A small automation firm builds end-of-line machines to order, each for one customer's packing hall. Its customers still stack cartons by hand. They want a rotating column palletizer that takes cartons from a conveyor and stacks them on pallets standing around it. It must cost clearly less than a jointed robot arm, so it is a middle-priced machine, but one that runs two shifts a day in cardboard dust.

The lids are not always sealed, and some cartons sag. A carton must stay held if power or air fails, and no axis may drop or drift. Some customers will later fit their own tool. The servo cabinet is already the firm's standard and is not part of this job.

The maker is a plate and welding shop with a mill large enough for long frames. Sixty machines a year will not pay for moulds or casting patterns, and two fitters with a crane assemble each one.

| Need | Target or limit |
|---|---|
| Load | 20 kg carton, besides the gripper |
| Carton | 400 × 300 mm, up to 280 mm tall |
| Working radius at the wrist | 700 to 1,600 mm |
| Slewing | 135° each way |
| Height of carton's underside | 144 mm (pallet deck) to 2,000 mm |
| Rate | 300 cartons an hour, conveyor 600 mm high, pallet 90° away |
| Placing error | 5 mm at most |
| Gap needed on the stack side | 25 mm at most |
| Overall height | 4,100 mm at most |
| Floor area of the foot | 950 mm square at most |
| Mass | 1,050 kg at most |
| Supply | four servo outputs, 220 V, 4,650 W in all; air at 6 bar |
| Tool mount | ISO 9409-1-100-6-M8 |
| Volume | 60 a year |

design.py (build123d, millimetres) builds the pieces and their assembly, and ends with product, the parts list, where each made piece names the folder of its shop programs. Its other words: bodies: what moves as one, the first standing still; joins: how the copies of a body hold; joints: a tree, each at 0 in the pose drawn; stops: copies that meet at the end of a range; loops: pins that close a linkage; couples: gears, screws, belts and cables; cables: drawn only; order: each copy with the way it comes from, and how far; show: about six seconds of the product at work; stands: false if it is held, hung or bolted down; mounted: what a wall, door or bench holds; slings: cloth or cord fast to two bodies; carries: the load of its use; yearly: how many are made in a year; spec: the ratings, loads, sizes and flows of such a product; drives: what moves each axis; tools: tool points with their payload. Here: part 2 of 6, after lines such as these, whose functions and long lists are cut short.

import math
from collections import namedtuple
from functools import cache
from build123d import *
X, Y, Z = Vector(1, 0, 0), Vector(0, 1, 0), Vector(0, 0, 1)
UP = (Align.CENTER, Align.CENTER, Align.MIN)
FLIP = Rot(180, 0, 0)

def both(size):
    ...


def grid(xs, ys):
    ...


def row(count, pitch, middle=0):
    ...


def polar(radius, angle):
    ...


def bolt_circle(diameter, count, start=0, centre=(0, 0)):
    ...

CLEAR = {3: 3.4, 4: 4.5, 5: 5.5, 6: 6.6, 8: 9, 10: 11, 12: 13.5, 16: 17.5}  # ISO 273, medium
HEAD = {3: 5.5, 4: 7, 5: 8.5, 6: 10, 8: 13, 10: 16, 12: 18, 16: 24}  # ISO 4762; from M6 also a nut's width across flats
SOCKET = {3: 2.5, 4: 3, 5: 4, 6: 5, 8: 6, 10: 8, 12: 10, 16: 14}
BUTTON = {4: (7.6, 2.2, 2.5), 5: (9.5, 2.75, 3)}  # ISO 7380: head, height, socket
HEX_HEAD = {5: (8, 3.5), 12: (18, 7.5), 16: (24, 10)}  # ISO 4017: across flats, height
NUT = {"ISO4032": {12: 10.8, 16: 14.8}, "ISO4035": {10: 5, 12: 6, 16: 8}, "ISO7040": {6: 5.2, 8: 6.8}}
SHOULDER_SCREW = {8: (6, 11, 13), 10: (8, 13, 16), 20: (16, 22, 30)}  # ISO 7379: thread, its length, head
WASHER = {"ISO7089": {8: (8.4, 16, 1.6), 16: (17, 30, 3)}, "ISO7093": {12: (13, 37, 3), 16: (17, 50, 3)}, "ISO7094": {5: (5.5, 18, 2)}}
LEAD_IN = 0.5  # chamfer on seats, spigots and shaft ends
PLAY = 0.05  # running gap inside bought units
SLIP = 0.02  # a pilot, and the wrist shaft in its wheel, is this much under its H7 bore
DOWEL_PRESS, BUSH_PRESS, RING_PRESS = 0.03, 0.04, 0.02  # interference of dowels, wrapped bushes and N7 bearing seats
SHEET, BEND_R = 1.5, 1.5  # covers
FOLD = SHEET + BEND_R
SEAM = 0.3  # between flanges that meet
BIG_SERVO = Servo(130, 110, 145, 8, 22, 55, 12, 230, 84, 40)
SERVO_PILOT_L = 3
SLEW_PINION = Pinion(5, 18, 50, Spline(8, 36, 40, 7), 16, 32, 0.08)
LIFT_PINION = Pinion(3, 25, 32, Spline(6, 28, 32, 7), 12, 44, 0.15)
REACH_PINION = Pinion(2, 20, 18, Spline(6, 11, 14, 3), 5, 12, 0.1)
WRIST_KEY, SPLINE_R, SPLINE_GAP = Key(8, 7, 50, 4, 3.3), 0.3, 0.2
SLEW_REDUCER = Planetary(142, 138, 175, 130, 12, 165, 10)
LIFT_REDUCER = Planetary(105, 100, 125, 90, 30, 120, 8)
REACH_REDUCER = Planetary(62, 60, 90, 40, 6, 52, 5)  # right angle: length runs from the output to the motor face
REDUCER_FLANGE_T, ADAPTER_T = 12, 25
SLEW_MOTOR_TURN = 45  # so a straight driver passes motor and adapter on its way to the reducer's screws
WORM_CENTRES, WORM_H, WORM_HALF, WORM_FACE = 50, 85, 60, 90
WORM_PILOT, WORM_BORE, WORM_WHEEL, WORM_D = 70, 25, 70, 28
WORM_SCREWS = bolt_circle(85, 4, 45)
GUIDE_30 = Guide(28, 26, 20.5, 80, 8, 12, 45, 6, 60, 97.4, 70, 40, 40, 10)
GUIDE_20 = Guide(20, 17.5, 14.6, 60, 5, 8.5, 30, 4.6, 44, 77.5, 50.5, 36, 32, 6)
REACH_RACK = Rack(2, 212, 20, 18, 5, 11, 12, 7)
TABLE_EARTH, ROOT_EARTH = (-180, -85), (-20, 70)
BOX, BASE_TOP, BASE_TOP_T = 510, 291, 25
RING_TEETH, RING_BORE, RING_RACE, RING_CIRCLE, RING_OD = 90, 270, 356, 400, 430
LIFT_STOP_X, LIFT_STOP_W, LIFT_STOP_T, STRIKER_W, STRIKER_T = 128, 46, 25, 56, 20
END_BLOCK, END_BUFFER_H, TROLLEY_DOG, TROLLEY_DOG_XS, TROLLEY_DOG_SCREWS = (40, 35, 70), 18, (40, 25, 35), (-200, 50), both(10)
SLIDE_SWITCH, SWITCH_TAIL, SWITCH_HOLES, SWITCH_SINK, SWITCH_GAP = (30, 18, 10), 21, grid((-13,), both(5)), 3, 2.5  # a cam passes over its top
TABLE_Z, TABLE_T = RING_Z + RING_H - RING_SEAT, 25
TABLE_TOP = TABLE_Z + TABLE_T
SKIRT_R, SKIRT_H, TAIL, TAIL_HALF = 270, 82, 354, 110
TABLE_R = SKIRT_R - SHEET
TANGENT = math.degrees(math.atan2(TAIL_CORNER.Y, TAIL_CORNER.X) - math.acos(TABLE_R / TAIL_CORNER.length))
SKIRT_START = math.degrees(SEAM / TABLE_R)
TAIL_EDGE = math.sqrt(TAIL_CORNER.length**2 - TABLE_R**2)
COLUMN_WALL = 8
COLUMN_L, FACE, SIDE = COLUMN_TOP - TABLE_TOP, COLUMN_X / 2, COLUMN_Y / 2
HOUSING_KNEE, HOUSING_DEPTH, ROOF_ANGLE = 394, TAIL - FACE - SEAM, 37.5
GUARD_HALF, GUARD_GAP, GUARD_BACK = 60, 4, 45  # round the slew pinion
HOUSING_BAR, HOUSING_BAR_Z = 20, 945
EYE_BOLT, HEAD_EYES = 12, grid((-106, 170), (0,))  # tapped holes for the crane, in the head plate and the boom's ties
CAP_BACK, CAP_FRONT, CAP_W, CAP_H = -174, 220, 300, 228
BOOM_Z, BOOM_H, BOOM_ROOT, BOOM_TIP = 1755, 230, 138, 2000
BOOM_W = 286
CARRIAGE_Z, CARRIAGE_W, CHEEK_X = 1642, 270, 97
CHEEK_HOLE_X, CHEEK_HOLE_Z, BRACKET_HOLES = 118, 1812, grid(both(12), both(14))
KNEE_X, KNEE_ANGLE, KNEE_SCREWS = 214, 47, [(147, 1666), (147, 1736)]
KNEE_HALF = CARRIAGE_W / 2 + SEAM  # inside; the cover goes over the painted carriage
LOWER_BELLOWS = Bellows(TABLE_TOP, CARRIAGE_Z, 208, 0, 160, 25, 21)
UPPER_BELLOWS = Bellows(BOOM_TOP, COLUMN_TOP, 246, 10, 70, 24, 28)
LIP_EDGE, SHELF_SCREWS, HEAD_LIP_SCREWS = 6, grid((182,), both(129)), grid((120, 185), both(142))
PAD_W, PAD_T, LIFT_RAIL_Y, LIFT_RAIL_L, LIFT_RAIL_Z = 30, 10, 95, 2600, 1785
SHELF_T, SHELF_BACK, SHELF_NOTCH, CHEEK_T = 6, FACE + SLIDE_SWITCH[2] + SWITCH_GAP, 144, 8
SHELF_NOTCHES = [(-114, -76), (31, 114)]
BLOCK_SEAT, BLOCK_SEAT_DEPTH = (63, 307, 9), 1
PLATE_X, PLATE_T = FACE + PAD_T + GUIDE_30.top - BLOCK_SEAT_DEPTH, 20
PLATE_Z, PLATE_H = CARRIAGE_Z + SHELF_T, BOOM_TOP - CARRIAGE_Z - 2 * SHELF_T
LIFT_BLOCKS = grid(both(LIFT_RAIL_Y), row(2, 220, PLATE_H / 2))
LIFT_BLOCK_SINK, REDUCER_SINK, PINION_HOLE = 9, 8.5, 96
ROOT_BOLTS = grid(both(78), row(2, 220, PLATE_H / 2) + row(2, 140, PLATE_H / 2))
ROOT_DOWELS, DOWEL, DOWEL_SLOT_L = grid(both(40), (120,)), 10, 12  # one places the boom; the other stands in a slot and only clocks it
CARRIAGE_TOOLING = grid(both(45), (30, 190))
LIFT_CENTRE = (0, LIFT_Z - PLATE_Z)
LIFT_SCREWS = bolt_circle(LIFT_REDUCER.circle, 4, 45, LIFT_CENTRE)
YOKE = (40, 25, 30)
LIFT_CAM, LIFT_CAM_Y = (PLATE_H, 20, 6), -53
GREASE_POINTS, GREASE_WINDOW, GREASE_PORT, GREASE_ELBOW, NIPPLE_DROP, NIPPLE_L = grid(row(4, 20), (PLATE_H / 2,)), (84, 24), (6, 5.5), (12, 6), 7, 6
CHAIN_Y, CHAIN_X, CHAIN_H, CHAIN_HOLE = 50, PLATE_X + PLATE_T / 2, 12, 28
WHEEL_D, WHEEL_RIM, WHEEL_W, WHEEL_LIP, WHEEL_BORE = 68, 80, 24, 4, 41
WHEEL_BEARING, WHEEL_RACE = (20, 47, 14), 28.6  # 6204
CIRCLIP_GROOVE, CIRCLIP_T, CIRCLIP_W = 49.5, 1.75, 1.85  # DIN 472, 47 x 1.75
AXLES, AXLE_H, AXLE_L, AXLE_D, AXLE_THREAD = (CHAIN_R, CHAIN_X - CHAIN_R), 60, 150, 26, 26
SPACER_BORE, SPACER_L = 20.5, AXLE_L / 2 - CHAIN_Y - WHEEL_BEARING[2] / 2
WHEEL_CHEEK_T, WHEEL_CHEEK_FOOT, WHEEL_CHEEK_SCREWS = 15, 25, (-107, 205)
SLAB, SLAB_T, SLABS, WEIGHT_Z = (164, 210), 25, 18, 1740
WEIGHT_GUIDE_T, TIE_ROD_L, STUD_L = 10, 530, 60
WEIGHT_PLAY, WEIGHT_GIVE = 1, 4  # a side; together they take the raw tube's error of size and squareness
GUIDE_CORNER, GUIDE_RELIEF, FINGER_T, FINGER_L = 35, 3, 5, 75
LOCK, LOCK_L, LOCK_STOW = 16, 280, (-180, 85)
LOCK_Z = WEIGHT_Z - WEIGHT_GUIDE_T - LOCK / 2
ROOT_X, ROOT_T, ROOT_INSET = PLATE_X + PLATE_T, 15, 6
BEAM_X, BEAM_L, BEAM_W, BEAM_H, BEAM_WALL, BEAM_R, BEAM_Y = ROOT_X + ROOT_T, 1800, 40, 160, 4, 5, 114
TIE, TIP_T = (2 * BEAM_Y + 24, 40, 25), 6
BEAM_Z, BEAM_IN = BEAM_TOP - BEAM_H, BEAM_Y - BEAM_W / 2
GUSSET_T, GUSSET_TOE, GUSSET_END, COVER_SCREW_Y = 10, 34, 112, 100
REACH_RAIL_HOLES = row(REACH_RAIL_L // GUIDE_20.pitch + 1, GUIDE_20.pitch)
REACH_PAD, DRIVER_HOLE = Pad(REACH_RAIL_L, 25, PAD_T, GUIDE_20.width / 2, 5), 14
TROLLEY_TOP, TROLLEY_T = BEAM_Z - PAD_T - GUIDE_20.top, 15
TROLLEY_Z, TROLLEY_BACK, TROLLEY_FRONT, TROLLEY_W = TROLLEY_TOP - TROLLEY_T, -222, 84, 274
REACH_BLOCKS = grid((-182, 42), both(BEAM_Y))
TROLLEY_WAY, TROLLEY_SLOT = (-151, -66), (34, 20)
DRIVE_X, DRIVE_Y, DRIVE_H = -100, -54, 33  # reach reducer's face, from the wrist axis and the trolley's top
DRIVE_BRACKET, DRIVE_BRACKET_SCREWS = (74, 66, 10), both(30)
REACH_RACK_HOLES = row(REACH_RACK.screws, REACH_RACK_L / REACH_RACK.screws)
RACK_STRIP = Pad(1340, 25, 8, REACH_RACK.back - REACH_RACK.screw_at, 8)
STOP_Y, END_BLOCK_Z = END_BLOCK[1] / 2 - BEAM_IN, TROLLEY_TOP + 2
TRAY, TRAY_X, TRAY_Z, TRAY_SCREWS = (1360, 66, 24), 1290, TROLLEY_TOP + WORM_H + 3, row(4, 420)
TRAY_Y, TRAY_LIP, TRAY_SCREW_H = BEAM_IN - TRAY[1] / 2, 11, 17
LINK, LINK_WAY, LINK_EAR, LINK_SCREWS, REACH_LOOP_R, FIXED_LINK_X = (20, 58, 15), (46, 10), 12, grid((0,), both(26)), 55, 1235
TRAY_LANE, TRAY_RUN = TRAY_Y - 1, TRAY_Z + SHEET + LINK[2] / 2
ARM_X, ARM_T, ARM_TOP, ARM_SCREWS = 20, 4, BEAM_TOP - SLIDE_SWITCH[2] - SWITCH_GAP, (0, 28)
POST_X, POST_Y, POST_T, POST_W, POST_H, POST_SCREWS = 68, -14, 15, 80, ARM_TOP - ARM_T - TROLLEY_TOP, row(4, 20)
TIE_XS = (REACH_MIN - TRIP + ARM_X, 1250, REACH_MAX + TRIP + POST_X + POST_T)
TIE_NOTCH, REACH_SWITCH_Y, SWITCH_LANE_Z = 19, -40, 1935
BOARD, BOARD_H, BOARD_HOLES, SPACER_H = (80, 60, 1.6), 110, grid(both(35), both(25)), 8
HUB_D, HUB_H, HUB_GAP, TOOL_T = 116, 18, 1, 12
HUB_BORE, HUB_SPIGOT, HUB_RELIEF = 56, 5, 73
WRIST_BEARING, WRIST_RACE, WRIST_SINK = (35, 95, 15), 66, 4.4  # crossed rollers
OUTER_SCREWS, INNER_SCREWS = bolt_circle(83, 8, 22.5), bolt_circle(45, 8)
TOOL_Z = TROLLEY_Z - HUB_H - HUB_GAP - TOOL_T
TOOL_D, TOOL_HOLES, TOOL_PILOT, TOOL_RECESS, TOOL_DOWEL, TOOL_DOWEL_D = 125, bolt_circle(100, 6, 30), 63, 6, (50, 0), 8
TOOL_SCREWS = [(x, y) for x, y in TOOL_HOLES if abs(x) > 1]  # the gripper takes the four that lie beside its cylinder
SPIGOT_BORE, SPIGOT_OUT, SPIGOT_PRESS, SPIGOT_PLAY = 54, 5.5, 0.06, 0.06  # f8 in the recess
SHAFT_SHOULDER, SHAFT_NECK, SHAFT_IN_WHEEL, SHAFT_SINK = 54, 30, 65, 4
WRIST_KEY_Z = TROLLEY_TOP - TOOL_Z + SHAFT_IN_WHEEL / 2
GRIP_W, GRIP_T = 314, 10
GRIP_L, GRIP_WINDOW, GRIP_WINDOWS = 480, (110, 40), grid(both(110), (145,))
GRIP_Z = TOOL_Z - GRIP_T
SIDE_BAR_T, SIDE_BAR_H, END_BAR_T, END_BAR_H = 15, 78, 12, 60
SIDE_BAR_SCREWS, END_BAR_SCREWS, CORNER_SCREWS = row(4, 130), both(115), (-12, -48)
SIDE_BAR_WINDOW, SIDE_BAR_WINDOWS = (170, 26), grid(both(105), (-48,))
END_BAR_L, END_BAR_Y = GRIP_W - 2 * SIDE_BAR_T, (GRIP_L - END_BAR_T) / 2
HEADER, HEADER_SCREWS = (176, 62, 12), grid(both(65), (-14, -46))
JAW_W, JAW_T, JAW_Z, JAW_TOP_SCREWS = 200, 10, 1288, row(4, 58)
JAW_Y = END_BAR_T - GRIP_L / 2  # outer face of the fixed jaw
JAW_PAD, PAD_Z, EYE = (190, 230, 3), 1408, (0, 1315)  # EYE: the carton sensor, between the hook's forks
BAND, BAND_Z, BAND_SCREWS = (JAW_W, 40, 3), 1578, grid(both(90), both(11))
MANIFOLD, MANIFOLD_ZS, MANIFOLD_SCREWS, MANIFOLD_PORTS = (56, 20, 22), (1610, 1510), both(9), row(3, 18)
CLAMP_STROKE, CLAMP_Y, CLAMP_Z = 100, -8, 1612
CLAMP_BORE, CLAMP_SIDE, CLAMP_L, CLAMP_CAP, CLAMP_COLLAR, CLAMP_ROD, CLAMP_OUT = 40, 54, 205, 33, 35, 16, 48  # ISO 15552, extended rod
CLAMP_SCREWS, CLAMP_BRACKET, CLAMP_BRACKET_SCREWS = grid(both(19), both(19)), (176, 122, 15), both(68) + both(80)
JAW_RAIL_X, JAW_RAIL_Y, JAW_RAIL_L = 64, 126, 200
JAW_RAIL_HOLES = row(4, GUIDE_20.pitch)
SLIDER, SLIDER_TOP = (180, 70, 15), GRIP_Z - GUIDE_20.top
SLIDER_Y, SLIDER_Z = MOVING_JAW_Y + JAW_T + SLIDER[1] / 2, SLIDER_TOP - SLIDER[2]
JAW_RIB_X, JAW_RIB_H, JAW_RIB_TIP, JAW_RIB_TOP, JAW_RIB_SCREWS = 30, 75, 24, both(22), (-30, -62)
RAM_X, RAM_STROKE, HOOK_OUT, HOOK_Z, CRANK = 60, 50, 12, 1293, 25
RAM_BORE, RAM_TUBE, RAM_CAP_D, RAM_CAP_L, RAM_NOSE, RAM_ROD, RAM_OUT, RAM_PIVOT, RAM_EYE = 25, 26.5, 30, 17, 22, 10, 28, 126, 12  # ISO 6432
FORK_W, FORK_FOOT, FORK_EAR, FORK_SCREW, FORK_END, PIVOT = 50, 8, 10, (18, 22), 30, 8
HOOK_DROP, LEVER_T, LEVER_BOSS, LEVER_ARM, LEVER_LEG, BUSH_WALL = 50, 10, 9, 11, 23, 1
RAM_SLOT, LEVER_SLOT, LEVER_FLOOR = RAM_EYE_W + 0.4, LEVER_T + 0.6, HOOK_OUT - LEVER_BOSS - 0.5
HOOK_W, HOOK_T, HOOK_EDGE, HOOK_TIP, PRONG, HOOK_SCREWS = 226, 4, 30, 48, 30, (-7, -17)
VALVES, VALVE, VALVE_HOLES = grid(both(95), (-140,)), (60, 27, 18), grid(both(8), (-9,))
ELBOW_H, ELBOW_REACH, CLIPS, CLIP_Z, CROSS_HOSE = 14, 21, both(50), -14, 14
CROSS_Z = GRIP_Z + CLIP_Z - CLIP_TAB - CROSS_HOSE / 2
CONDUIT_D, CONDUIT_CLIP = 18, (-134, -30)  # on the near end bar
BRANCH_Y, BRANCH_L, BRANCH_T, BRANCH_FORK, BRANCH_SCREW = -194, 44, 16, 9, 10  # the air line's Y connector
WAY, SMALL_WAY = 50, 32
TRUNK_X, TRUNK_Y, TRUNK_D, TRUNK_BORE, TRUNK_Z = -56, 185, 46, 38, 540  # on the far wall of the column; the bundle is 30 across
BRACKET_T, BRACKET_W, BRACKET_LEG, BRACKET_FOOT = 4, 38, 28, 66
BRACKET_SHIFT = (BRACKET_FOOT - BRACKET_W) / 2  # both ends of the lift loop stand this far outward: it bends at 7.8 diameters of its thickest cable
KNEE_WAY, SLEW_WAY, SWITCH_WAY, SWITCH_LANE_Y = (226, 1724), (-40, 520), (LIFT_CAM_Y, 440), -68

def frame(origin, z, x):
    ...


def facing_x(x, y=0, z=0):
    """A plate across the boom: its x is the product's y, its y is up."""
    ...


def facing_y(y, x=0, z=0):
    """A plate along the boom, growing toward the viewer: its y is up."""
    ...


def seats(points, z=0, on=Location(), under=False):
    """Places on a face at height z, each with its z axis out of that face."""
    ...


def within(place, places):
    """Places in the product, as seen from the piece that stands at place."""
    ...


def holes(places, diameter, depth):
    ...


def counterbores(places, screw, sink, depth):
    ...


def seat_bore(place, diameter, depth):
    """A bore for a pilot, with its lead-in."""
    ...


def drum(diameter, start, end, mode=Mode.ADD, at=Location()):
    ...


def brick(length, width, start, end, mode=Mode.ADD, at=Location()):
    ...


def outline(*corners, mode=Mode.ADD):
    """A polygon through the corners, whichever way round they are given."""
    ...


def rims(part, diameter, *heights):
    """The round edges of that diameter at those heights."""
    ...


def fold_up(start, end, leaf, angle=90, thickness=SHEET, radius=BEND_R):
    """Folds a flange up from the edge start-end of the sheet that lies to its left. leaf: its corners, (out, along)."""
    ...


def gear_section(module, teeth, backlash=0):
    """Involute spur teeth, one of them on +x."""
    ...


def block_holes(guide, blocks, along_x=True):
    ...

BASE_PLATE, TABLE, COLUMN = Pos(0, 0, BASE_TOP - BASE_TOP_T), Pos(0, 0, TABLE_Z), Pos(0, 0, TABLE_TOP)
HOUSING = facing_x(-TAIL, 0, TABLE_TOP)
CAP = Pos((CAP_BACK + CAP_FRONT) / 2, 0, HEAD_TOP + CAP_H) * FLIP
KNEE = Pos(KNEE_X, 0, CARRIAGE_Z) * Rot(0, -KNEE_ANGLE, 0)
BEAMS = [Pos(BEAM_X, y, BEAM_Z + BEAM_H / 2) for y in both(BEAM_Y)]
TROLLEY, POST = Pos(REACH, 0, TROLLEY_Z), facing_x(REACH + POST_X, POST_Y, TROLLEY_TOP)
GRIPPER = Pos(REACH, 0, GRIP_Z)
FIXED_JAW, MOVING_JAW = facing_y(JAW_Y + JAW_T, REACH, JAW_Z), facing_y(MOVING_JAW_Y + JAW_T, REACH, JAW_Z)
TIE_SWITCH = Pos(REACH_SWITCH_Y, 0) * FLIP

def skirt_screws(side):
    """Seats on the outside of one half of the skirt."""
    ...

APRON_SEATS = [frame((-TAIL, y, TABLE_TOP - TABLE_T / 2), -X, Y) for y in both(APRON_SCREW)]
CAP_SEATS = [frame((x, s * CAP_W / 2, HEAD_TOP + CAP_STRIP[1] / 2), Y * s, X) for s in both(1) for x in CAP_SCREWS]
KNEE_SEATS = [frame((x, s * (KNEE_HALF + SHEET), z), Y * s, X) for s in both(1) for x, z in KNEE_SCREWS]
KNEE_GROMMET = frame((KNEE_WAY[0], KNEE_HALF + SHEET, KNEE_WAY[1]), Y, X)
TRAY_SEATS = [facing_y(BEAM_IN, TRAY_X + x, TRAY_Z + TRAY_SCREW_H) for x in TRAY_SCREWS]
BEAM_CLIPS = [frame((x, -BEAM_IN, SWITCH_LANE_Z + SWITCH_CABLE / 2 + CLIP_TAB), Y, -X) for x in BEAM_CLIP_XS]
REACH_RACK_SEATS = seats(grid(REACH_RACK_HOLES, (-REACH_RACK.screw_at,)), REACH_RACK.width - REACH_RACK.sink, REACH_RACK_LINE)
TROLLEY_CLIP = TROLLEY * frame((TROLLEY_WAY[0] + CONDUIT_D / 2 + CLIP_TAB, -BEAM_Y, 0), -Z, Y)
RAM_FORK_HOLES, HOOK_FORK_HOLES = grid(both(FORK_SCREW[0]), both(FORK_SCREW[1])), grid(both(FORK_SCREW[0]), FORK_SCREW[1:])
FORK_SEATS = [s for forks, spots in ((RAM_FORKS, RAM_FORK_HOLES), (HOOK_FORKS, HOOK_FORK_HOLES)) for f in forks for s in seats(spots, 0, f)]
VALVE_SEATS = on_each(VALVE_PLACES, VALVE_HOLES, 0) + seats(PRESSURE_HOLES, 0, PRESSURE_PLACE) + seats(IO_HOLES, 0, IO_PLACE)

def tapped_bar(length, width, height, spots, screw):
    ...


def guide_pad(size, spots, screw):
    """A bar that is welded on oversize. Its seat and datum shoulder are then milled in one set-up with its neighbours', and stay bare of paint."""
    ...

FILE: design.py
def spline_slots(spline):
    with BuildSketch(mode=Mode.PRIVATE) as slots:
        with PolarLocations(0, spline.count // 2, angular_range=180):
            RectangleRounded(spline.outside + 2 * SPLINE_GAP, spline.width, SPLINE_R)
    return slots.sketch


def pinion(size):
    with BuildPart() as wheel:
        extrude(gear_section(size.module, size.teeth, size.backlash), amount=size.width, dir=Z)
        seat_bore(Pos(0, 0, size.width), size.spline.bore, size.width)
        extrude(spline_slots(size.spline), amount=size.width, dir=Z, mode=Mode.SUBTRACT)
    return wheel.part


def make_slew_pinion():
    return pinion(SLEW_PINION)


def make_lift_pinion():
    return pinion(LIFT_PINION)


def make_reach_pinion():
    return pinion(REACH_PINION)


# ================================================================ covers
def make_far_skirt():
    with BuildPart() as skirt:
        with BuildSketch(Plane.XZ.rotated((0, 0, SKIRT_START))):
            with Locations((TABLE_R, 0)):
                Rectangle(SHEET, SKIRT_H, align=(Align.MIN, Align.MAX))
        revolve(axis=Axis.Z, revolution_arc=TANGENT - SKIRT_START)
        brick(SHEET, TAIL_EDGE, -SKIRT_H, 0, at=Rot(0, 0, TANGENT) * Pos(TABLE_R + SHEET / 2, TAIL_EDGE / 2))
        holes(within(COLUMN, skirt_screws(1)), CLEAR[6], 2 * SHEET)
    return skirt.part


def make_near_skirt():
    with BuildPart() as skirt:
        mirror(make_far_skirt(), about=Plane.XZ)
    return skirt.part


def make_rear_housing():
    """Back and sloping roof; the back runs down over the turntable's tail."""
    half, setback = TAIL_HALF - SHEET, FOLD * math.tan(math.radians(90 - ROOF_ANGLE) / 2)
    top, roof = HOUSING_KNEE - setback, HOUSING_DEPTH / math.cos(math.radians(ROOF_ANGLE)) - setback - SHEET
    with BuildPart() as housing:
        with BuildSketch():
            Rectangle(2 * half, top, align=(Align.CENTER, Align.MIN))
            Rectangle(2 * (half - SEAM), SKIRT_H, align=(Align.CENTER, Align.MAX))
        extrude(amount=SHEET)
        fold_up((half, top), (-half, top), [(0, 0), (roof, 0), (roof, 2 * half), (0, 2 * half)], 90 - ROOF_ANGLE)
        holes(within(HOUSING, APRON_SEATS), CLEAR[6], SHEET)
    return housing.part


def make_pinion_guard():
    """A pan round the slew pinion and its nip, less than a finger from ring, base and turntable; it comes off with the rear housing."""
    half, back = GUARD_HALF - FOLD, SHEET + FOLD - TAIL
    plain, toothed = RING_OD / 2 + GUARD_GAP, SLEW_PINION.module * (RING_TEETH + 2) / 2 + GUARD_GAP
    length, rise = -math.sqrt(toothed**2 - half**2) - back, TABLE_Z - BASE_TOP - 2 * GUARD_GAP - FOLD
    side = [(0, SEAM - BEND_R), (rise, SEAM - BEND_R), (rise, length), (0, length)]
    with BuildPart() as guard:
        with BuildSketch():
            with Locations((back, 0)):
                Rectangle(length, 2 * half, align=(Align.MIN, Align.CENTER))
                Rectangle(-back, 2 * (half - FOLD), align=(Align.MIN, Align.CENTER))
            Circle(plain, mode=Mode.SUBTRACT)
        extrude(amount=SHEET)
        fold_up((back, -half), (back + length, -half), side)
        fold_up((back + length, half), (back, half), [(u, length - v) for u, v in side])
        fold_up((back, half), (back, -half), [(0, 0), (GUARD_BACK, 0), (GUARD_BACK, 2 * half), (0, 2 * half)])
    return guard.part


def make_housing_side():
    ridge = HOUSING_KNEE + HOUSING_DEPTH * math.tan(math.radians(ROOF_ANGLE))
    with BuildPart() as side:
        with BuildSketch():
            outline((0, 0), (HOUSING_DEPTH, 0), (HOUSING_DEPTH, ridge), (0, HOUSING_KNEE))
        extrude(amount=SHEET)
        holes(seats([(TAIL - FACE - HOUSING_BAR / 2, HOUSING_BAR_Z - TABLE_TOP)], SHEET), CLEAR[6], SHEET)
    return side.part


def make_top_cap():
    a, b, drop = (CAP_FRONT - CAP_BACK) / 2 - FOLD, CAP_W / 2 - FOLD, CAP_H - FOLD
    with BuildPart() as cap:
        Box(2 * a, 2 * b, SHEET, align=UP)
        for s in both(1):
            for start, end, length, lap in (((-a, -b), (a, -b), 2 * a, FOLD), ((a, -b), (a, b), 2 * b, BEND_R - SEAM)):
                fold_up(Vector(start) * s, Vector(end) * s, [(0, -lap), (drop, -lap), (drop, length + lap), (0, length + lap)])
        holes(within(CAP, CAP_SEATS), CLEAR[6], SHEET)
    return cap.part


def make_knee_cover():
    half = KNEE_HALF - BEND_R
    length = (BOOM_Z - CARRIAGE_Z) / math.sin(math.radians(KNEE_ANGLE))
    heights = [(KNEE * Pos(along, 0, FOLD)).position.Z for along in (length, 0)]
    rear = [p.position for p in within(KNEE, [Pos(BOOM_ROOT, 0, z) for z in heights])]
    side = [(0, 0), (0, length)] + [(p.Z - FOLD, p.X) for p in rear]
    with BuildPart() as cover:
        Box(length, 2 * half, SHEET, align=(Align.MIN, Align.CENTER, Align.MIN))
        fold_up((0, -half), (length, -half), side)
        fold_up((length, half), (0, half), [(u, length - v) for u, v in side])
        holes(within(KNEE, KNEE_SEATS), CLEAR[6], SHEET)
        holes(within(KNEE, [KNEE_GROMMET]), WAY, SHEET)
    return cover.part


def make_boom_cover():
    """Top and tip of the boom's shell, which is open below."""
    half, drop = BOOM_W / 2 - SHEET, BOOM_H - FOLD
    start, end = UPPER_BELLOWS.front + 1 - BOOM_ROOT, BOOM_TIP - FOLD - BOOM_ROOT
    with BuildPart() as cover:
        brick(end - start, 2 * half, 0, SHEET, at=Pos((start + end) / 2, 0))
        fold_up((end, -half), (end, half), [(0, 0), (drop, 0), (drop, 2 * half), (0, 2 * half)])
        holes(seats(grid([x - BOOM_ROOT for x in TIE_XS], both(COVER_SCREW_Y)), SHEET), CLEAR[6], SHEET)
    return cover.part


def make_boom_side():
    with BuildPart() as side:
        with BuildSketch():
            RectangleRounded(BOOM_TIP - BOOM_ROOT, BOOM_H, 2, align=Align.MIN)
        extrude(amount=SHEET)
    return side.part


def make_cable_tray():
    length, half = TRAY[0], TRAY[1] / 2 - FOLD
    with BuildPart() as tray:
        Box(length, 2 * half, SHEET, align=UP)
        for s, height in ((1, TRAY[2]), (-1, TRAY_LIP)):
            fold_up((s * length / 2, s * half), (-s * length / 2, s * half), [(0, 0), (height - FOLD, 0), (height - FOLD, length), (0, length)])
        holes([frame((x, TRAY[1] / 2, TRAY_SCREW_H), Y, X) for x in TRAY_SCREWS], CLEAR[4], SHEET)
        holes(seats(LINK_SCREWS, SHEET, Pos(FIXED_LINK_X - TRAY_X, TRAY_LANE - TRAY_Y)), 3, SHEET)
    return tray.part


def bracket_eye(wall, side):
    return frame((side * BRACKET_SHIFT, BRACKET_LEG + 2 * BRACKET_T, TRUNK_Y - wall), Y, X)


def trunk_bracket(wall, side):
    """An angle on the wall at that y; its foot widens to one side."""
    out, flare = TRUNK_Y - wall + BRACKET_FOOT / 2 - 2 * BRACKET_T, 2 * BRACKET_SHIFT
    leaf = [(0, 0), (BRACKET_T, 0), (5 * BRACKET_T, -flare), (out, -flare), (out, BRACKET_W), (0, BRACKET_W)]
    with BuildPart() as bracket:
        Box(BRACKET_W, 2 * BRACKET_LEG, BRACKET_T, align=UP)
        fold_up((BRACKET_W / 2, BRACKET_LEG), (-BRACKET_W / 2, BRACKET_LEG), [(u, v if side > 0 else BRACKET_W - v) for u, v in leaf], 90, BRACKET_T, BRACKET_T)
        holes(seats(BRACKET_HOLES, BRACKET_T), CLEAR[5], BRACKET_T)
        holes([bracket_eye(wall, side)], WAY, BRACKET_T)
    return bracket.part


def make_cable_bracket():
    return trunk_bracket(SIDE, 1)


def make_cheek_bracket():
    return trunk_bracket(CARRIAGE_W / 2, -1)


# ================================================================ counterweight
def make_weight_slab():
    with BuildPart() as slab:
        with BuildSketch():
            RectangleRounded(*SLAB, 8)
        extrude(amount=SLAB_T)
        holes(seats(grid((0,), both(CHAIN_Y)), SLAB_T), CLEAR[12], SLAB_T)
    return slab.part


def make_weight_guide():
    """Eight spring fingers bear near the tube's corners, clear of its seam and of the screw ends, and give way where it is tight."""
    a, b = FACE - COLUMN_WALL - WEIGHT_PLAY, SIDE - COLUMN_WALL - WEIGHT_PLAY
    inset = GUIDE_RELIEF + FINGER_T + WEIGHT_GIVE
    with BuildPart() as guide:
        with BuildSketch():
            Rectangle(2 * a, 2 * b)
            with Locations(*grid(both(a), both(b))):
                Rectangle(2 * inset + WEIGHT_GIVE, 2 * inset + WEIGHT_GIVE, mode=Mode.SUBTRACT)
            for out, half, turn in ((a, b, 0), (b, a, 90)):
                with PolarLocations(out, 2, turn):
                    Rectangle(2 * GUIDE_RELIEF, 2 * (half - GUIDE_CORNER), mode=Mode.SUBTRACT)
                    with Locations(*grid((WEIGHT_GIVE / 2 - inset,), both(half))):
                        SlotOverall(2 * FINGER_L, WEIGHT_GIVE, rotation=90, mode=Mode.SUBTRACT)
        extrude(amount=WEIGHT_GUIDE_T)
        holes(seats(grid((0,), both(CHAIN_Y)), WEIGHT_GUIDE_T), 12.5, WEIGHT_GUIDE_T)
    return guide.part


def make_wheel_cheek():
    back, front = WHEEL_CHEEK_SCREWS[0] - 12, WHEEL_CHEEK_SCREWS[1] + 12
    foot, top = WHEEL_CHEEK_FOOT, AXLE_H + 20
    with BuildPart() as cheek:
        with BuildSketch():
            outline((back, 0), (front, 0), (front, foot), (front - foot, foot), (AXLES[1] + 20, top), (AXLES[0] - 20, top), (back + foot, foot), (back, foot))
        extrude(amount=WHEEL_CHEEK_T)
        holes(seats(grid(AXLES, (AXLE_H,)), WHEEL_CHEEK_T), CLEAR[10], WHEEL_CHEEK_T)
        holes([frame((x, foot, WHEEL_CHEEK_T / 2), Y, X) for x in WHEEL_CHEEK_SCREWS], CLEAR[8], foot)
    return cheek.part


def make_wheel_axle():
    shoulder = CHAIN_Y - WHEEL_BEARING[2] / 2
    with BuildPart() as axle:
        drum(WHEEL_BEARING[0], -AXLE_L / 2, AXLE_L / 2)
        drum(AXLE_D, -shoulder, shoulder)
        chamfer(rims(axle, WHEEL_BEARING[0], *both(AXLE_L / 2)), LEAD_IN)
        holes([Pos(0, 0, AXLE_L / 2), FLIP * Pos(0, 0, AXLE_L / 2)], 10, AXLE_THREAD)
    return axle.part


def make_wheel_spacer():
    with BuildPart() as spacer:
        drum(AXLE_D, 0, SPACER_L)
        drum(SPACER_BORE, 0, SPACER_L, Mode.SUBTRACT)
    return spacer.part


def make_chain_wheel():
    """A flanged wheel for leaf chain; its bearing lies between a shoulder and a circlip."""
    half, seat = WHEEL_W / 2, WHEEL_BEARING[2] / 2
    with BuildPart() as wheel:
        drum(WHEEL_D, -half, half)
        drum(WHEEL_RIM, -half, WHEEL_LIP - half)
        drum(WHEEL_RIM, half - WHEEL_LIP, half)
        drum(WHEEL_BORE, -half, half, Mode.SUBTRACT)
        seat_bore(Pos(0, 0, half), WHEEL_BEARING[1] - RING_PRESS, half + seat)
        drum(CIRCLIP_GROOVE, seat, seat + CIRCLIP_W, Mode.SUBTRACT)
    return wheel.part


def make_chain_yoke():
    """One for each chain; the upper buffer comes down between the two."""
    return tapped_bar(*YOKE, [(0, 0)], 12)


# ================================================================ lift carriage and boom
def make_carriage_plate():
    with BuildPart() as plate:
        Box(CARRIAGE_W, PLATE_H, PLATE_T, align=(Align.CENTER, Align.MIN, Align.MIN))
        holes(seats([LIFT_CENTRE], PLATE_T), PINION_HOLE, PLATE_T)
        with BuildSketch():
            with Locations(*grid(both(LIFT_RAIL_Y), (PLATE_H / 2,))):
                RectangleRounded(*BLOCK_SEAT)
        extrude(amount=BLOCK_SEAT_DEPTH, mode=Mode.SUBTRACT)
        holes(seats(GREASE_POINTS, PLATE_T), GREASE_PORT[0], PLATE_T)
        holes(seats([(0, LOCK_Z - PLATE_Z)], PLATE_T), LOCK, PLATE_T)
        counterbores(seats(block_holes(GUIDE_30, LIFT_BLOCKS), PLATE_T), 8, LIFT_BLOCK_SINK, PLATE_T)
        holes(seats(ROOT_BOLTS, PLATE_T), 12, PLATE_T)
        holes(seats(ROOT_DOWELS, PLATE_T), DOWEL - DOWEL_PRESS, PLATE_T)
        holes(seats(CARRIAGE_TOOLING, PLATE_T), CLEAR[6], PLATE_T)
    return plate.part


def make_carriage_cheek():
    """The same on both sides; the four holes of the near one stay empty."""
    spots = KNEE_SCREWS + [(CHEEK_HOLE_X + u, CHEEK_HOLE_Z + v) for u, v in BRACKET_HOLES]
    with BuildPart() as cheek:
        Box(PLATE_X - CHEEK_X, PLATE_H, CHEEK_T, align=Align.MIN)
        holes(seats(spots, CHEEK_T, Pos(-CHEEK_X, -PLATE_Z)), 5, CHEEK_T)
    return cheek.part


def shelf(bellows):
    """Closes the carriage at one end, carries a bellows and, backed by a striker, meets the buffer."""
    notches = [(left, right, SHELF_NOTCH) for left, right in SHELF_NOTCHES] + [(*both(CARRIAGE_W / 2 - CHEEK_T), SHELF_BACK)]
    with BuildPart() as plate:
        with BuildSketch():
            Rectangle(bellows.front - CHEEK_X, CARRIAGE_W, align=(Align.MIN, Align.CENTER))
            for left, right, depth in notches:
                with Locations((0, left)):
                    Rectangle(depth - CHEEK_X, right - left, align=Align.MIN, mode=Mode.SUBTRACT)
        extrude(amount=SHELF_T)
        holes(seats(SHELF_SCREWS, SHELF_T, Pos(-CHEEK_X, 0)), 5, SHELF_T)
    return plate.part


def make_lower_shelf():
    return shelf(LOWER_BELLOWS)


def make_upper_shelf():
    return shelf(UPPER_BELLOWS)


def make_lift_striker():
    with BuildPart() as striker:
        Box(PLATE_X - SHELF_BACK, STRIKER_W, STRIKER_T, align=(Align.MAX, Align.CENTER, Align.MIN))
    return striker.part


def make_lift_cam():
    """Runs from shelf to shelf, and keeps a limit switch covered for the whole overrun."""
    with BuildPart() as cam:
        Box(*LIFT_CAM, align=UP)
    return cam.part


def make_root_plate():
    with BuildPart() as plate:
        brick(CARRIAGE_W - 1, PLATE_H - 2 * ROOT_INSET, 0, ROOT_T, at=Pos(0, PLATE_H / 2))
        holes(seats([LIFT_CENTRE], ROOT_T), LIFT_REDUCER.pilot, ROOT_T)
        with BuildSketch():
            with Locations((0, PLATE_H / 2)):
                SlotOverall(*GREASE_WINDOW)
            with Locations(ROOT_DOWELS[1]):
                SlotOverall(DOWEL_SLOT_L, DOWEL)
        extrude(amount=ROOT_T, mode=Mode.SUBTRACT)
        counterbores(seats(LIFT_SCREWS, under=True), LIFT_REDUCER.screw, REDUCER_SINK, ROOT_T)
        holes(seats([ROOT_EARTH], ROOT_T), 6, ROOT_T)
        holes(seats(ROOT_BOLTS, ROOT_T), CLEAR[12], ROOT_T)
        holes(seats(ROOT_DOWELS[:1], ROOT_T), DOWEL, ROOT_T)
        holes(seats(CARRIAGE_TOOLING, ROOT_T), CLEAR[6], ROOT_T)
    return plate.part


def boom_beam(side, screws, opposite):
    """Tapped for its own screws; drill, tap and driver pass through it to those of the opposite beam."""
    with BuildPart() as beam:
        with BuildSketch(Plane.YZ):
            RectangleRounded(BEAM_W, BEAM_H, BEAM_R)
            RectangleRounded(BEAM_W - 2 * BEAM_WALL, BEAM_H - 2 * BEAM_WALL, BEAM_R - BEAM_WALL, mode=Mode.SUBTRACT)
        extrude(amount=BEAM_L)
        holes(within(BEAMS[side], screws), 4, BEAM_WALL)
        holes([facing_y(-BEAM_W / 2, p.position.X, p.position.Z) for p in within(BEAMS[side], opposite)], DRIVER_HOLE, BEAM_W)
    return beam.part


def make_near_beam():
    return boom_beam(0, BEAM_CLIPS, TRAY_SEATS)


def make_far_beam():
    return boom_beam(1, TRAY_SEATS, REACH_RACK_SEATS + BEAM_CLIPS)


def make_knee_brace():
    height = BEAM_Z - PLATE_Z - 2 * ROOT_INSET
    rise = (GUSSET_END - GUSSET_TOE) * math.tan(math.radians(KNEE_ANGLE))
    with BuildPart() as brace:
        with BuildSketch():
            outline((0, 0), (0, -height), (GUSSET_TOE, -height), (GUSSET_END, rise - height), (GUSSET_END, 0))
        extrude(amount=GUSSET_T)
        holes(seats([(KNEE_WAY[0] - BEAM_X, KNEE_WAY[1] - BEAM_Z)], GUSSET_T), WAY, GUSSET_T)
    return brace.part


def make_boom_tie():
    """The cable chain passes through its notch; the first and the last tie carry the reach's limit switches."""
    with BuildPart() as tie:
        add(tapped_bar(*TIE, grid(both(COVER_SCREW_Y), (0,)), 5))
        brick(TRAY[1], TIE[1], 0, TIE_NOTCH, Mode.SUBTRACT, Pos(TRAY_LANE, 0))
        holes(seats(SWITCH_HOLES, 0, TIE_SWITCH), 3, 10)
        holes([Pos(0, 0, TIE[2])], EYE_BOLT, TIE[2])
    return tie.part


def make_tip_plate():
    with BuildPart() as plate:
        with BuildSketch():
            RectangleRounded(2 * BEAM_Y + BEAM_W + 4, BEAM_H + 12, BEAM_R)
            RectangleRounded(2 * BEAM_IN - 40, BEAM_H - 50, 20, mode=Mode.SUBTRACT)
        extrude(amount=TIP_T)
    return plate.part


def make_reach_pad():
    return guide_pad(REACH_PAD, REACH_RAIL_HOLES, GUIDE_20.screw)


def make_rack_strip():
    return guide_pad(RACK_STRIP, REACH_RACK_HOLES, REACH_RACK.screw)


# ================================================================ trolley and wrist
POST_SPOTS = [(POST_X + POST_T / 2, POST_Y + y) for y in POST_SCREWS]
DOG_SPOTS = [(x + u, STOP_Y) for x, u in grid(TROLLEY_DOG_XS, TROLLEY_DOG_SCREWS)]
ARM_SPOTS = [(POST_X + POST_T / 2, POST_Y + y) for y in ARM_SCREWS]
DRIVE_SPOTS = [(DRIVE_X + x, DRIVE_Y - DRIVE_BRACKET[2] / 2) for x in DRIVE_BRACKET_SCREWS]
REACH_SCREWS = bolt_circle(REACH_REDUCER.circle, 4, 45)


def make_trolley_plate():
    with BuildPart() as plate:
        with BuildSketch():
            with Locations(((TROLLEY_BACK + TROLLEY_FRONT) / 2, 0)):
                RectangleRounded(TROLLEY_FRONT - TROLLEY_BACK, TROLLEY_W, 5)
            with Locations(TROLLEY_WAY):
                SlotOverall(*TROLLEY_SLOT, rotation=90, mode=Mode.SUBTRACT)
        extrude(amount=TROLLEY_T)
        seat_bore(FLIP, WORM_PILOT, TROLLEY_T)
        holes(seats(block_holes(GUIDE_20, REACH_BLOCKS) + DRIVE_SPOTS, TROLLEY_T), CLEAR[5], TROLLEY_T)
        holes(seats(POST_SPOTS, TROLLEY_T), CLEAR[6], TROLLEY_T)
        holes(seats(DOG_SPOTS, TROLLEY_T), CLEAR[8], TROLLEY_T)
        holes(seats(OUTER_SCREWS, TROLLEY_T) + within(TROLLEY, [TROLLEY_CLIP]), 4, TROLLEY_T)
        counterbores(seats(WORM_SCREWS, under=True), 6, 6.5, TROLLEY_T)
    return plate.part


def make_drive_bracket():
    length, height, thickness = DRIVE_BRACKET
    with BuildPart() as bracket:
        Box(length, height, thickness, align=UP)
        seat_bore(FLIP, REACH_REDUCER.pilot, thickness)
        counterbores(seats(REACH_SCREWS, thickness), 5, 5, thickness)
        holes([frame((x, -height / 2, thickness / 2), -Y, X) for x in DRIVE_BRACKET_SCREWS], 5, 15)
    return bracket.part


def make_trolley_dog():
    """Meets a reach buffer."""
    return tapped_bar(*TROLLEY_DOG, grid(TROLLEY_DOG_SCREWS, (0,)), 8)


def make_trolley_post():
    """Carries the junction board and the chain arm."""
    with BuildPart() as post:
        Box(POST_W, POST_H, POST_T, align=(Align.CENTER, Align.MIN, Align.MIN))
        holes(seats(BOARD_HOLES, POST_T, Pos(0, BOARD_H)), 3, POST_T)
        holes([frame((x, 0, POST_T / 2), -Y, X) for x in POST_SCREWS], 6, 20)
        holes([frame((x, POST_H, POST_T / 2), Y, X) for x in ARM_SCREWS], 5, 16)
    return post.part


def make_chain_arm():
    """Takes the cable chain along, and is the cam that passes under the reach's limit switches."""
    near = POST_Y - POST_W / 2
    with BuildPart() as arm:
        with BuildSketch() as flat:
            with Locations((ARM_X, near)):
                Rectangle(POST_X + POST_T - ARM_X, POST_W, align=Align.MIN)
                Rectangle(LINK[0], TRAY_LANE + LINK[1] / 2 + 2 - near, align=Align.MIN)
            fillet(flat.vertices(), 3)
        extrude(amount=ARM_T)
        holes(seats(ARM_SPOTS, ARM_T), CLEAR[5], ARM_T)
        holes(seats(LINK_SCREWS, ARM_T, Pos(ARM_X + LINK[0] / 2, TRAY_LANE)), 3, ARM_T)
    return arm.part


def make_junction_board():
    with BuildPart() as board:
        Box(*BOARD, align=UP)
        holes(seats(BOARD_HOLES, BOARD[2]), 3.2, BOARD[2])
    return board.part


def make_wrist_housing():
    with BuildPart() as housing:
        drum(HUB_D, 0, HUB_H)
        drum(WORM_PILOT - SLIP, HUB_H, HUB_H + HUB_SPIGOT)
        chamfer(rims(housing, HUB_D, 0) + rims(housing, WORM_PILOT, HUB_H + HUB_SPIGOT), LEAD_IN)
        drum(HUB_BORE, 0, HUB_H + HUB_SPIGOT, Mode.SUBTRACT)
        drum(HUB_RELIEF, 0, WRIST_BEARING[2] + LEAD_IN, Mode.SUBTRACT)  # clears the inner ring
        seat_bore(FLIP, *WRIST_BEARING[1:])
        holes(seats(OUTER_SCREWS, HUB_H), CLEAR[4], HUB_H)
    return housing.part

def make_wrist_shaft():
    """Tool flange, bearing journal and keyed shaft in one; z = 0 is the tool face."""
    journal, wheel = TOOL_T + HUB_GAP, TROLLEY_TOP - TOOL_Z
    with BuildPart() as shaft:
        drum(TOOL_D, 0, TOOL_T)
        drum(SHAFT_SHOULDER, TOOL_T, journal)
        drum(WRIST_BEARING[0], journal, journal + WRIST_BEARING[2])
        drum(SHAFT_NECK, journal, wheel - HUB_GAP)
        drum(WORM_BORE - SLIP, journal, wheel + SHAFT_IN_WHEEL)
        chamfer(rims(shaft, TOOL_D, 0) + rims(shaft, WORM_BORE, wheel + SHAFT_IN_WHEEL), LEAD_IN)
        chamfer(rims(shaft, WRIST_BEARING[0], journal + WRIST_BEARING[2]), LEAD_IN)
        keyway(WRIST_KEY, WORM_BORE, WRIST_KEY_Z)
        seat_bore(FLIP, TOOL_PILOT, TOOL_RECESS)
        holes(seats(TOOL_HOLES, TOOL_T), 8, TOOL_T)
        holes(seats([TOOL_DOWEL], TOOL_T), TOOL_DOWEL_D, TOOL_T)
        counterbores(seats(INNER_SCREWS, TOOL_RECESS, under=True), 4, SHAFT_SINK, journal - TOOL_RECESS)
    return shaft.part


# ================================================================ gripper
FRAME_SPOTS = (
    grid(both((GRIP_W - SIDE_BAR_T) / 2), SIDE_BAR_SCREWS)
    + grid(END_BAR_SCREWS, both(END_BAR_Y))
    + grid(CLAMP_BRACKET_SCREWS, (CLAMP_Y + CLAMP_BRACKET[2] / 2,))
)
JAW_TOP_SPOTS = grid(JAW_TOP_SCREWS, (JAW_Y + JAW_T / 2,))
JAW_RAIL_SPOTS = [(x, JAW_RAIL_Y + y) for x, y in grid(both(JAW_RAIL_X), JAW_RAIL_HOLES)]
JAW_RIB_SPOTS = [(x, SLIDER_Z - JAW_Z + z) for x, z in grid(both(JAW_RIB_X), JAW_RIB_SCREWS)]
SLIDER_SPOTS = block_holes(GUIDE_20, grid(both(JAW_RAIL_X), (0,)), along_x=False)


def make_gripper_plate():
    with BuildPart() as plate:
        with BuildSketch():
            RectangleRounded(GRIP_W, GRIP_L, 2)
            with Locations(*GRIP_WINDOWS):
                SlotOverall(*GRIP_WINDOW, rotation=90, mode=Mode.SUBTRACT)
        extrude(amount=GRIP_T)
        seat_bore(Pos(0, 0, GRIP_T), TOOL_PILOT, GRIP_T)
        holes(seats(TOOL_SCREWS, GRIP_T), CLEAR[8], GRIP_T)
        holes(seats([TOOL_DOWEL], GRIP_T), TOOL_DOWEL_D - DOWEL_PRESS, GRIP_T)
        holes(seats(FRAME_SPOTS + JAW_TOP_SPOTS, GRIP_T), CLEAR[5], GRIP_T)
        holes(seats(JAW_RAIL_SPOTS, GRIP_T), 5, GRIP_T)
        holes(within(GRIPPER, VALVE_SEATS), 3, GRIP_T)
    return plate.part


def make_tool_spigot():
    """Pressed into the gripper's plate; it centres the gripper in the tool flange's recess."""
    top = GRIP_T + SPIGOT_OUT
    with BuildPart() as spigot:
        drum(TOOL_PILOT - SPIGOT_PLAY, 0, top)
        drum(TOOL_PILOT + SPIGOT_PRESS, 0, GRIP_T - 2 * LEAD_IN)
        chamfer(rims(spigot, TOOL_PILOT, top), LEAD_IN)
        drum(SPIGOT_BORE, 0, top, Mode.SUBTRACT)
    return spigot.part


def make_side_bar():
    with BuildPart() as bar:
        with BuildSketch():
            Rectangle(GRIP_L, SIDE_BAR_H, align=(Align.CENTER, Align.MAX))
            with Locations(*SIDE_BAR_WINDOWS):
                SlotOverall(*SIDE_BAR_WINDOW, mode=Mode.SUBTRACT)
        extrude(amount=SIDE_BAR_T)
        holes(seats(grid(both(END_BAR_Y), CORNER_SCREWS), SIDE_BAR_T), CLEAR[6], SIDE_BAR_T)
        holes(seats(grid(both(VALVES[0][1]), (-VALVE[2] / 2,)), SIDE_BAR_T), CLEAR[8], SIDE_BAR_T)  # air to the valves
        holes(seats([(BRANCH_Y + BRANCH_SCREW, CROSS_Z - GRIP_Z)], SIDE_BAR_T), 3, SIDE_BAR_T)
        holes([frame((x, 0, SIDE_BAR_T / 2), Y, X) for x in SIDE_BAR_SCREWS], 5, 15)
    return bar.part


def make_end_bar():
    with BuildPart() as bar:
        Box(END_BAR_L, END_BAR_H, END_BAR_T, align=(Align.CENTER, Align.MAX, Align.MIN))
        holes(seats(HEADER_SCREWS, END_BAR_T), CLEAR[8], END_BAR_T)
        holes(seats([CONDUIT_CLIP], END_BAR_T), 4, END_BAR_T)
        holes([frame((x, 0, END_BAR_T / 2), Y, X) for x in END_BAR_SCREWS], 5, 15)
        holes([frame((s * END_BAR_L / 2, y, END_BAR_T / 2), X * s, Y) for s, y in grid(both(1), CORNER_SCREWS)], 6, 20)
    return bar.part


def make_jaw_header():
    """Stiffens the end bar where the fixed jaw is screwed to it, and carries the hose clips."""
    with BuildPart() as header:
        Box(*HEADER, align=(Align.CENTER, Align.MAX, Align.MIN))
        holes(seats(HEADER_SCREWS, HEADER[2]), CLEAR[8], HEADER[2])
        holes(seats(grid(CLIPS, (CLIP_Z,)), HEADER[2]), 4, HEADER[2])
    return header.part


def make_fixed_jaw():
    with BuildPart() as jaw:
        Box(JAW_W, GRIP_Z - JAW_Z, JAW_T, align=(Align.CENTER, Align.MIN, Align.MIN))
        face = Pos(0, -JAW_Z, JAW_T)
        holes(seats(HEADER_SCREWS, 0, face * Pos(0, GRIP_Z)), 8, JAW_T)
        holes(within(FIXED_JAW, FORK_SEATS) + seats(BAND_SCREWS, 0, face * Pos(0, BAND_Z)), 5, JAW_T)
        holes(seats(grid(MANIFOLD_SCREWS, MANIFOLD_ZS), 0, face), 4, JAW_T)
        holes(seats([EYE], 0, face), 12, JAW_T)
        holes([frame((x, GRIP_Z - JAW_Z, JAW_T / 2), Y, X) for x in JAW_TOP_SCREWS], 5, 15)
    return jaw.part


def make_moving_jaw():
    with BuildPart() as jaw:
        Box(JAW_W, SLIDER_TOP - JAW_Z, JAW_T, align=(Align.CENTER, Align.MIN, Align.MIN))
        holes(seats([(0, CLAMP_Z - JAW_Z)], JAW_T), 12.5, JAW_T)
        counterbores(seats(JAW_RIB_SPOTS, JAW_T), 5, 5.5, JAW_T)
    return jaw.part


def make_jaw_pad():
    with BuildPart() as pad:
        with BuildSketch():
            RectangleRounded(*JAW_PAD[:2], 5)
        extrude(amount=JAW_PAD[2])
        holes(seats([(EYE[0], EYE[1] - PAD_Z)], JAW_PAD[2]), 18, JAW_PAD[2])
    return pad.part


def make_jaw_slider():
    with BuildPart() as slider:
        Box(*SLIDER, align=UP)
        holes(seats(SLIDER_SPOTS, SLIDER[2]), CLEAR[5], SLIDER[2])
        holes(seats(grid(both(JAW_RIB_X), JAW_RIB_TOP), SLIDER[2]), CLEAR[6], SLIDER[2])
    return slider.part


def make_jaw_rib():
    with BuildPart() as rib:
        with BuildSketch():
            outline((0, 0), (0, -JAW_RIB_H), (JAW_RIB_TIP, -JAW_RIB_H), (SLIDER[1], -JAW_RIB_TIP), (SLIDER[1], 0))
        extrude(amount=END_BAR_T)
        holes([frame((SLIDER[1] / 2 + x, 0, END_BAR_T / 2), Y, X) for x in JAW_RIB_TOP], 6, 20)
        holes([frame((0, y, END_BAR_T / 2), -X, Y) for y in JAW_RIB_SCREWS], 5, 16)
    return rib.part


def make_clamp_bracket():
    width, height, thickness = CLAMP_BRACKET
    centre, tip = Pos(0, CLAMP_Z - GRIP_Z), CLAMP_SIDE / 2 + 4
    with BuildPart() as bracket:
        with BuildSketch():
            outline((-width / 2, 0), (-width / 2, -24), (-tip, -height), (tip, -height), (width / 2, -24), (width / 2, 0))
        extrude(amount=thickness)
        holes(seats([(0, 0)], thickness, centre), CLAMP_COLLAR + 0.5, thickness)
        holes(seats(CLAMP_SCREWS, thickness, centre), CLEAR[6], thickness)
        holes([frame((x, 0, thickness / 2), Y, X) for x in CLAMP_BRACKET_SCREWS], 5, 15)
    return bracket.part


def make_hose_plate():
    """Keeps the hoses from chafing on the jaw."""
    with BuildPart() as plate:
        with BuildSketch():
            RectangleRounded(*BAND[:2], 2)
        extrude(amount=BAND[2])
        holes(seats(BAND_SCREWS, BAND[2]), CLEAR[5], BAND[2])
    return plate.part


def fork(height, foot_from, slot, floor, spots):
    """Two ears on a foot, with a pivot along x at that height."""
    with BuildPart() as bracket:
        with BuildSketch(Plane.YZ):
            with Locations((foot_from, 0)):
                Rectangle(FORK_END - foot_from, FORK_FOOT, align=Align.MIN)
            Rectangle(2 * FORK_EAR, height + FORK_EAR, align=(Align.CENTER, Align.MIN))
        extrude(amount=FORK_W / 2, both=True)
        brick(slot, 2 * FORK_END, floor, height + FORK_EAR, Mode.SUBTRACT)
        holes([facing_x(FORK_W / 2, 0, height)], PIVOT, FORK_W)
        holes(seats(spots, FORK_FOOT), CLEAR[5], FORK_FOOT)
    return bracket.part


def make_ram_fork():
    return fork(HOOK_OUT + CRANK, -FORK_END, RAM_SLOT, FORK_FOOT, RAM_FORK_HOLES)


def make_hook_fork():
    return fork(HOOK_OUT, -FORK_EAR, LEVER_SLOT, LEVER_FLOOR, HOOK_FORK_HOLES)


def make_hook_lever():
    """Its leg stays outside the carton when the hook is under it."""
    inner = HOOK_DROP - LEVER_ARM
    with BuildPart() as lever:
        with BuildSketch():
            outline((0, 0), (-CRANK, CRANK), (-HOOK_DROP, 0), (-HOOK_DROP, -LEVER_LEG), (-inner, -LEVER_LEG), (-inner, 0))
            with Locations((-CRANK / 2, CRANK / 2)):
                Rectangle(CRANK * math.sqrt(2), LEVER_ARM, rotation=-45)
            with Locations((0, 0), (-CRANK, CRANK)):
                Circle(LEVER_BOSS)
        extrude(amount=LEVER_T)
        holes(seats([(0, 0)], LEVER_T), PIVOT + 2 * BUSH_WALL, LEVER_T)
        holes(seats([(-CRANK, CRANK)], LEVER_T), RAM_ROD + 2 * BUSH_WALL, LEVER_T)
        holes([frame((-HOOK_DROP, y, LEVER_T / 2), -X, Y) for y in HOOK_SCREWS], 5, LEVER_ARM)
    return lever.part


def make_hook():
    """A bar with three prongs that swing under the carton."""
    gap = (HOOK_W - 3 * PRONG) / 2
    with BuildPart() as hook:
        with BuildSketch() as flat:
            Rectangle(HOOK_W, HOOK_TIP, align=(Align.CENTER, Align.MAX))
            with Locations(*grid(both((PRONG + gap) / 2), (-HOOK_EDGE,))):
                Rectangle(gap, HOOK_TIP, align=(Align.CENTER, Align.MAX), mode=Mode.SUBTRACT)
            fillet(flat.vertices(), 4)
        extrude(amount=HOOK_T)
        holes(seats(grid(both(RAM_X), HOOK_SCREWS), HOOK_T), CLEAR[5], HOOK_T)
    return hook.part


# ================================================================ bought: fasteners
def hexagon(across, start, end, mode=Mode.ADD):
    corners = [(*polar(across / math.sqrt(3), 60 * k), start) for k in range(6)]
    extrude(Face(Wire.make_polygon(corners)), amount=end - start, dir=Z, mode=mode)


@cache
def standard_part(name):
    """A screw, nut, washer, rod or dowel by its standard and size."""
    standard, size = name.split()[:2]
    d, *rest = [float(n) for n in size.lstrip("M").split("x")]
    with BuildPart() as part:
        if standard in NUT:
            hexagon(HEAD[d], 0, NUT[standard][d])
            if standard == "ISO7040":
                drum(HEAD[d] - 0.7, 0, 1.15 * d)
            drum(d, 0, 2 * d, Mode.SUBTRACT)
        elif standard in WASHER:
            bore, outside, thickness = WASHER[standard][d]
            drum(outside, 0, thickness)
            drum(bore, 0, thickness, Mode.SUBTRACT)
        elif standard == "ISO2338":
            drum(d, 0, rest[0])
            chamfer(part.edges().filter_by(GeomType.CIRCLE), d / 10)
        else:
            drum(d, -rest[0], 0)
        if standard == "ISO4762":
            drum(HEAD[d], 0, d)
            chamfer(rims(part, HEAD[d], d), d / 10)
            hexagon(SOCKET[d], 0.45 * d, d, Mode.SUBTRACT)
        elif standard == "ISO4017":
            hexagon(HEX_HEAD[d][0], 0, HEX_HEAD[d][1])
        elif standard == "ISO7380":
            head, height, socket = BUTTON[d]
            with BuildSketch(Plane.XZ):
                with BuildLine():
                    Polyline((0.2 * head, height), (0, height), (0, 0), (head / 2, 0), (head / 2, 0.15 * height))
                    RadiusArc((0.2 * head, height), (head / 2, 0.15 * height), 0.6 * head)
                make_face()
            revolve(axis=Axis.Z)
            hexagon(socket, 0.4 * height, height, Mode.SUBTRACT)
    return part.part


def make_shoulder_screw(shoulder, length):
    """ISO 7379; z = 0 is the end of the shoulder."""
    thread, thread_l, head = SHOULDER_SCREW[shoulder]
    with BuildPart() as screw:
        drum(thread, -thread_l, 0)
        drum(shoulder - 0.04, 0, length)
        drum(head, length, length + 0.7 * shoulder)
        hexagon(shoulder / 2, length + 2, length + shoulder, Mode.SUBTRACT)
    return screw.part


def make_circlip():
    with BuildPart() as clip:
        drum(CIRCLIP_GROOVE, 0, CIRCLIP_T)
        drum(CIRCLIP_GROOVE - 7.5, 0, CIRCLIP_T, Mode.SUBTRACT)
        brick(CIRCLIP_GROOVE / 2, 12, 0, CIRCLIP_T, Mode.SUBTRACT, Pos(CIRCLIP_GROOVE / 2, 0))
    return clip.part


def key_place(key, shaft, height):
    return frame((shaft / 2 - key.in_shaft, 0, height), X, Z)


def make_key(key):
    with BuildPart() as bar:
        with BuildSketch():
            SlotOverall(key.length, key.width)
        extrude(amount=key.height)
    return bar.part


def keyway(key, shaft, height):
    add(key_place(key, shaft, height) * make_key(key), mode=Mode.SUBTRACT)


# ================================================================ bought: motors and reducers
def rotor_drum(servo):
    return servo.frame / 2, 2 * servo.flange, servo.length - servo.cap_l - 2 * servo.flange


def servo_plugs(servo):
    """Where the power cable and the encoder cable leave their angled plugs, toward -y."""
    width = servo.cap_l / 2
    return [Pos((servo.cap + width) / 2 - 1, -1.5 * width, servo.length - z) for z in row(2, -width, width)]


def servo_flange(servo):
    with BuildSketch(mode=Mode.PRIVATE) as flange:
        Rectangle(servo.frame, servo.frame)
        Circle(servo.circle / 2 + servo.screw + 0.5, mode=Mode.INTERSECT)
    return flange.sketch


def make_servo_case(servo):
    """Flange on z = 0, stator and brake above it, encoder under the cap."""
    body, plug = servo.length - servo.cap_l, servo.cap_l / 2 - 2
    diameter, start, end = rotor_drum(servo)
    with BuildPart() as case:
        extrude(servo_flange(servo), amount=body, dir=Z)
        with BuildSketch(Plane.XY.offset(servo.flange)):
            with PolarLocations(servo.circle / 2 - servo.screw - 1, 4, 45):
                Rectangle(servo.frame, servo.frame, align=(Align.MIN, Align.CENTER))
        extrude(amount=body, mode=Mode.SUBTRACT)
        drum(servo.pilot - SLIP, -SERVO_PILOT_L, 0)
        drum(servo.cap, body, servo.length)
        for mouth in servo_plugs(servo):
            brick(plug + 4, plug, *both(plug / 2), at=mouth * Pos(-2, -mouth.position.Y))
            drum(plug - 1, 0, -mouth.position.Y, at=mouth * Rot(-90, 0, 0))
        holes(seats(bolt_circle(servo.circle, 4, 45), servo.flange), CLEAR[servo.screw], servo.flange)
        drum(servo.shaft + 2 * PLAY, -SERVO_PILOT_L, body, Mode.SUBTRACT)
        drum(diameter + 1, start - PLAY, end + PLAY, Mode.SUBTRACT)
    return case.part


def shaft_flat(servo, mode):
    """The drive flat of a motor shaft, or its mate in the reducer's clamp hub."""
    brick(2, servo.shaft, -servo.shaft_l, -8, mode, Pos(servo.shaft / 2, 0))


def make_servo_rotor(servo):
    with BuildPart() as rotor:
        drum(servo.shaft, -servo.shaft_l, servo.length - servo.cap_l - 1)
        drum(*rotor_drum(servo))
        shaft_flat(servo, Mode.SUBTRACT)
    return rotor.part


def make_input_hub(servo, stub, reach):
    with BuildPart() as hub:
        drum(servo.shaft + 16, -servo.shaft_l - 4, -8)
        drum(stub, -reach, -8)
        drum(servo.shaft, -servo.shaft_l - 1, 0, Mode.SUBTRACT)
        shaft_flat(servo, Mode.ADD)
    return hub.part


def motor_seat(at, servo, stub, reach):
    drum(servo.pilot, -SERVO_PILOT_L - 1, 0, Mode.SUBTRACT, at)
    drum(servo.shaft + 4, -8, 0, Mode.SUBTRACT, at)
    drum(servo.shaft + 16 + 2 * PLAY, -servo.shaft_l - 4 - PLAY, PLAY - 8, Mode.SUBTRACT, at)
    drum(stub + 2 * PLAY, -reach - 1, -9, Mode.SUBTRACT, at)
    holes(seats(bolt_circle(servo.circle, 4, 45), 0, at), servo.screw, 2.5 * servo.screw)


CARRIER = (12, 48)  # a planet carrier's faces, from the reducer's mounting face
SUN, SUN_FLOOR = 16, 28


def sun_reach(size):
    return size.length - (size.body / 3 if size is REACH_REDUCER else SUN_FLOOR) - 1


def output_seat(size, gear):
    drum(size.pilot - SLIP, -size.pilot_l, 0)
    drum(gear.spline.outside + 8 + 2 * PLAY, -size.pilot_l, CARRIER[0], Mode.SUBTRACT)
    drum(size.body * 2 / 3 + 1, CARRIER[0] - PLAY, CARRIER[1] + PLAY, Mode.SUBTRACT)


def make_planetary_case(size, gear, turn=0, tapped=False):
    """Mounting face on z = 0, output below, motor on top, on an adapter that may be turned."""
    adapter = Pos(0, 0, size.length) * Rot(0, 0, turn)
    with BuildPart() as case:
        with BuildSketch():
            RectangleRounded(size.flange, size.flange, size.screw)
        extrude(amount=REDUCER_FLANGE_T)
        drum(size.body, 0, size.length - ADAPTER_T)
        extrude(adapter * servo_flange(BIG_SERVO), amount=ADAPTER_T, dir=-Z)
        output_seat(size, gear)
        chamfer(rims(case, size.pilot, -size.pilot_l), 2 * LEAD_IN)
        holes(seats(bolt_circle(size.circle, 4, 45), REDUCER_FLANGE_T), size.screw if tapped else CLEAR[size.screw], REDUCER_FLANGE_T)
        motor_seat(adapter, BIG_SERVO, SUN, sun_reach(size))
    return case.part


SLEW_INPUT = Pos(0, 0, SLEW_REDUCER.length) * Rot(0, 0, SLEW_MOTOR_TURN)
REACH_INPUT = frame((-REACH_REDUCER.length, 0, REACH_REDUCER.flange / 2), -X, Z)
WORM_INPUT = frame((-WORM_FACE, WORM_CENTRES, WORM_H / 2), -X, Z)
WORM_REACH = WORM_FACE + WORM_HALF - 12
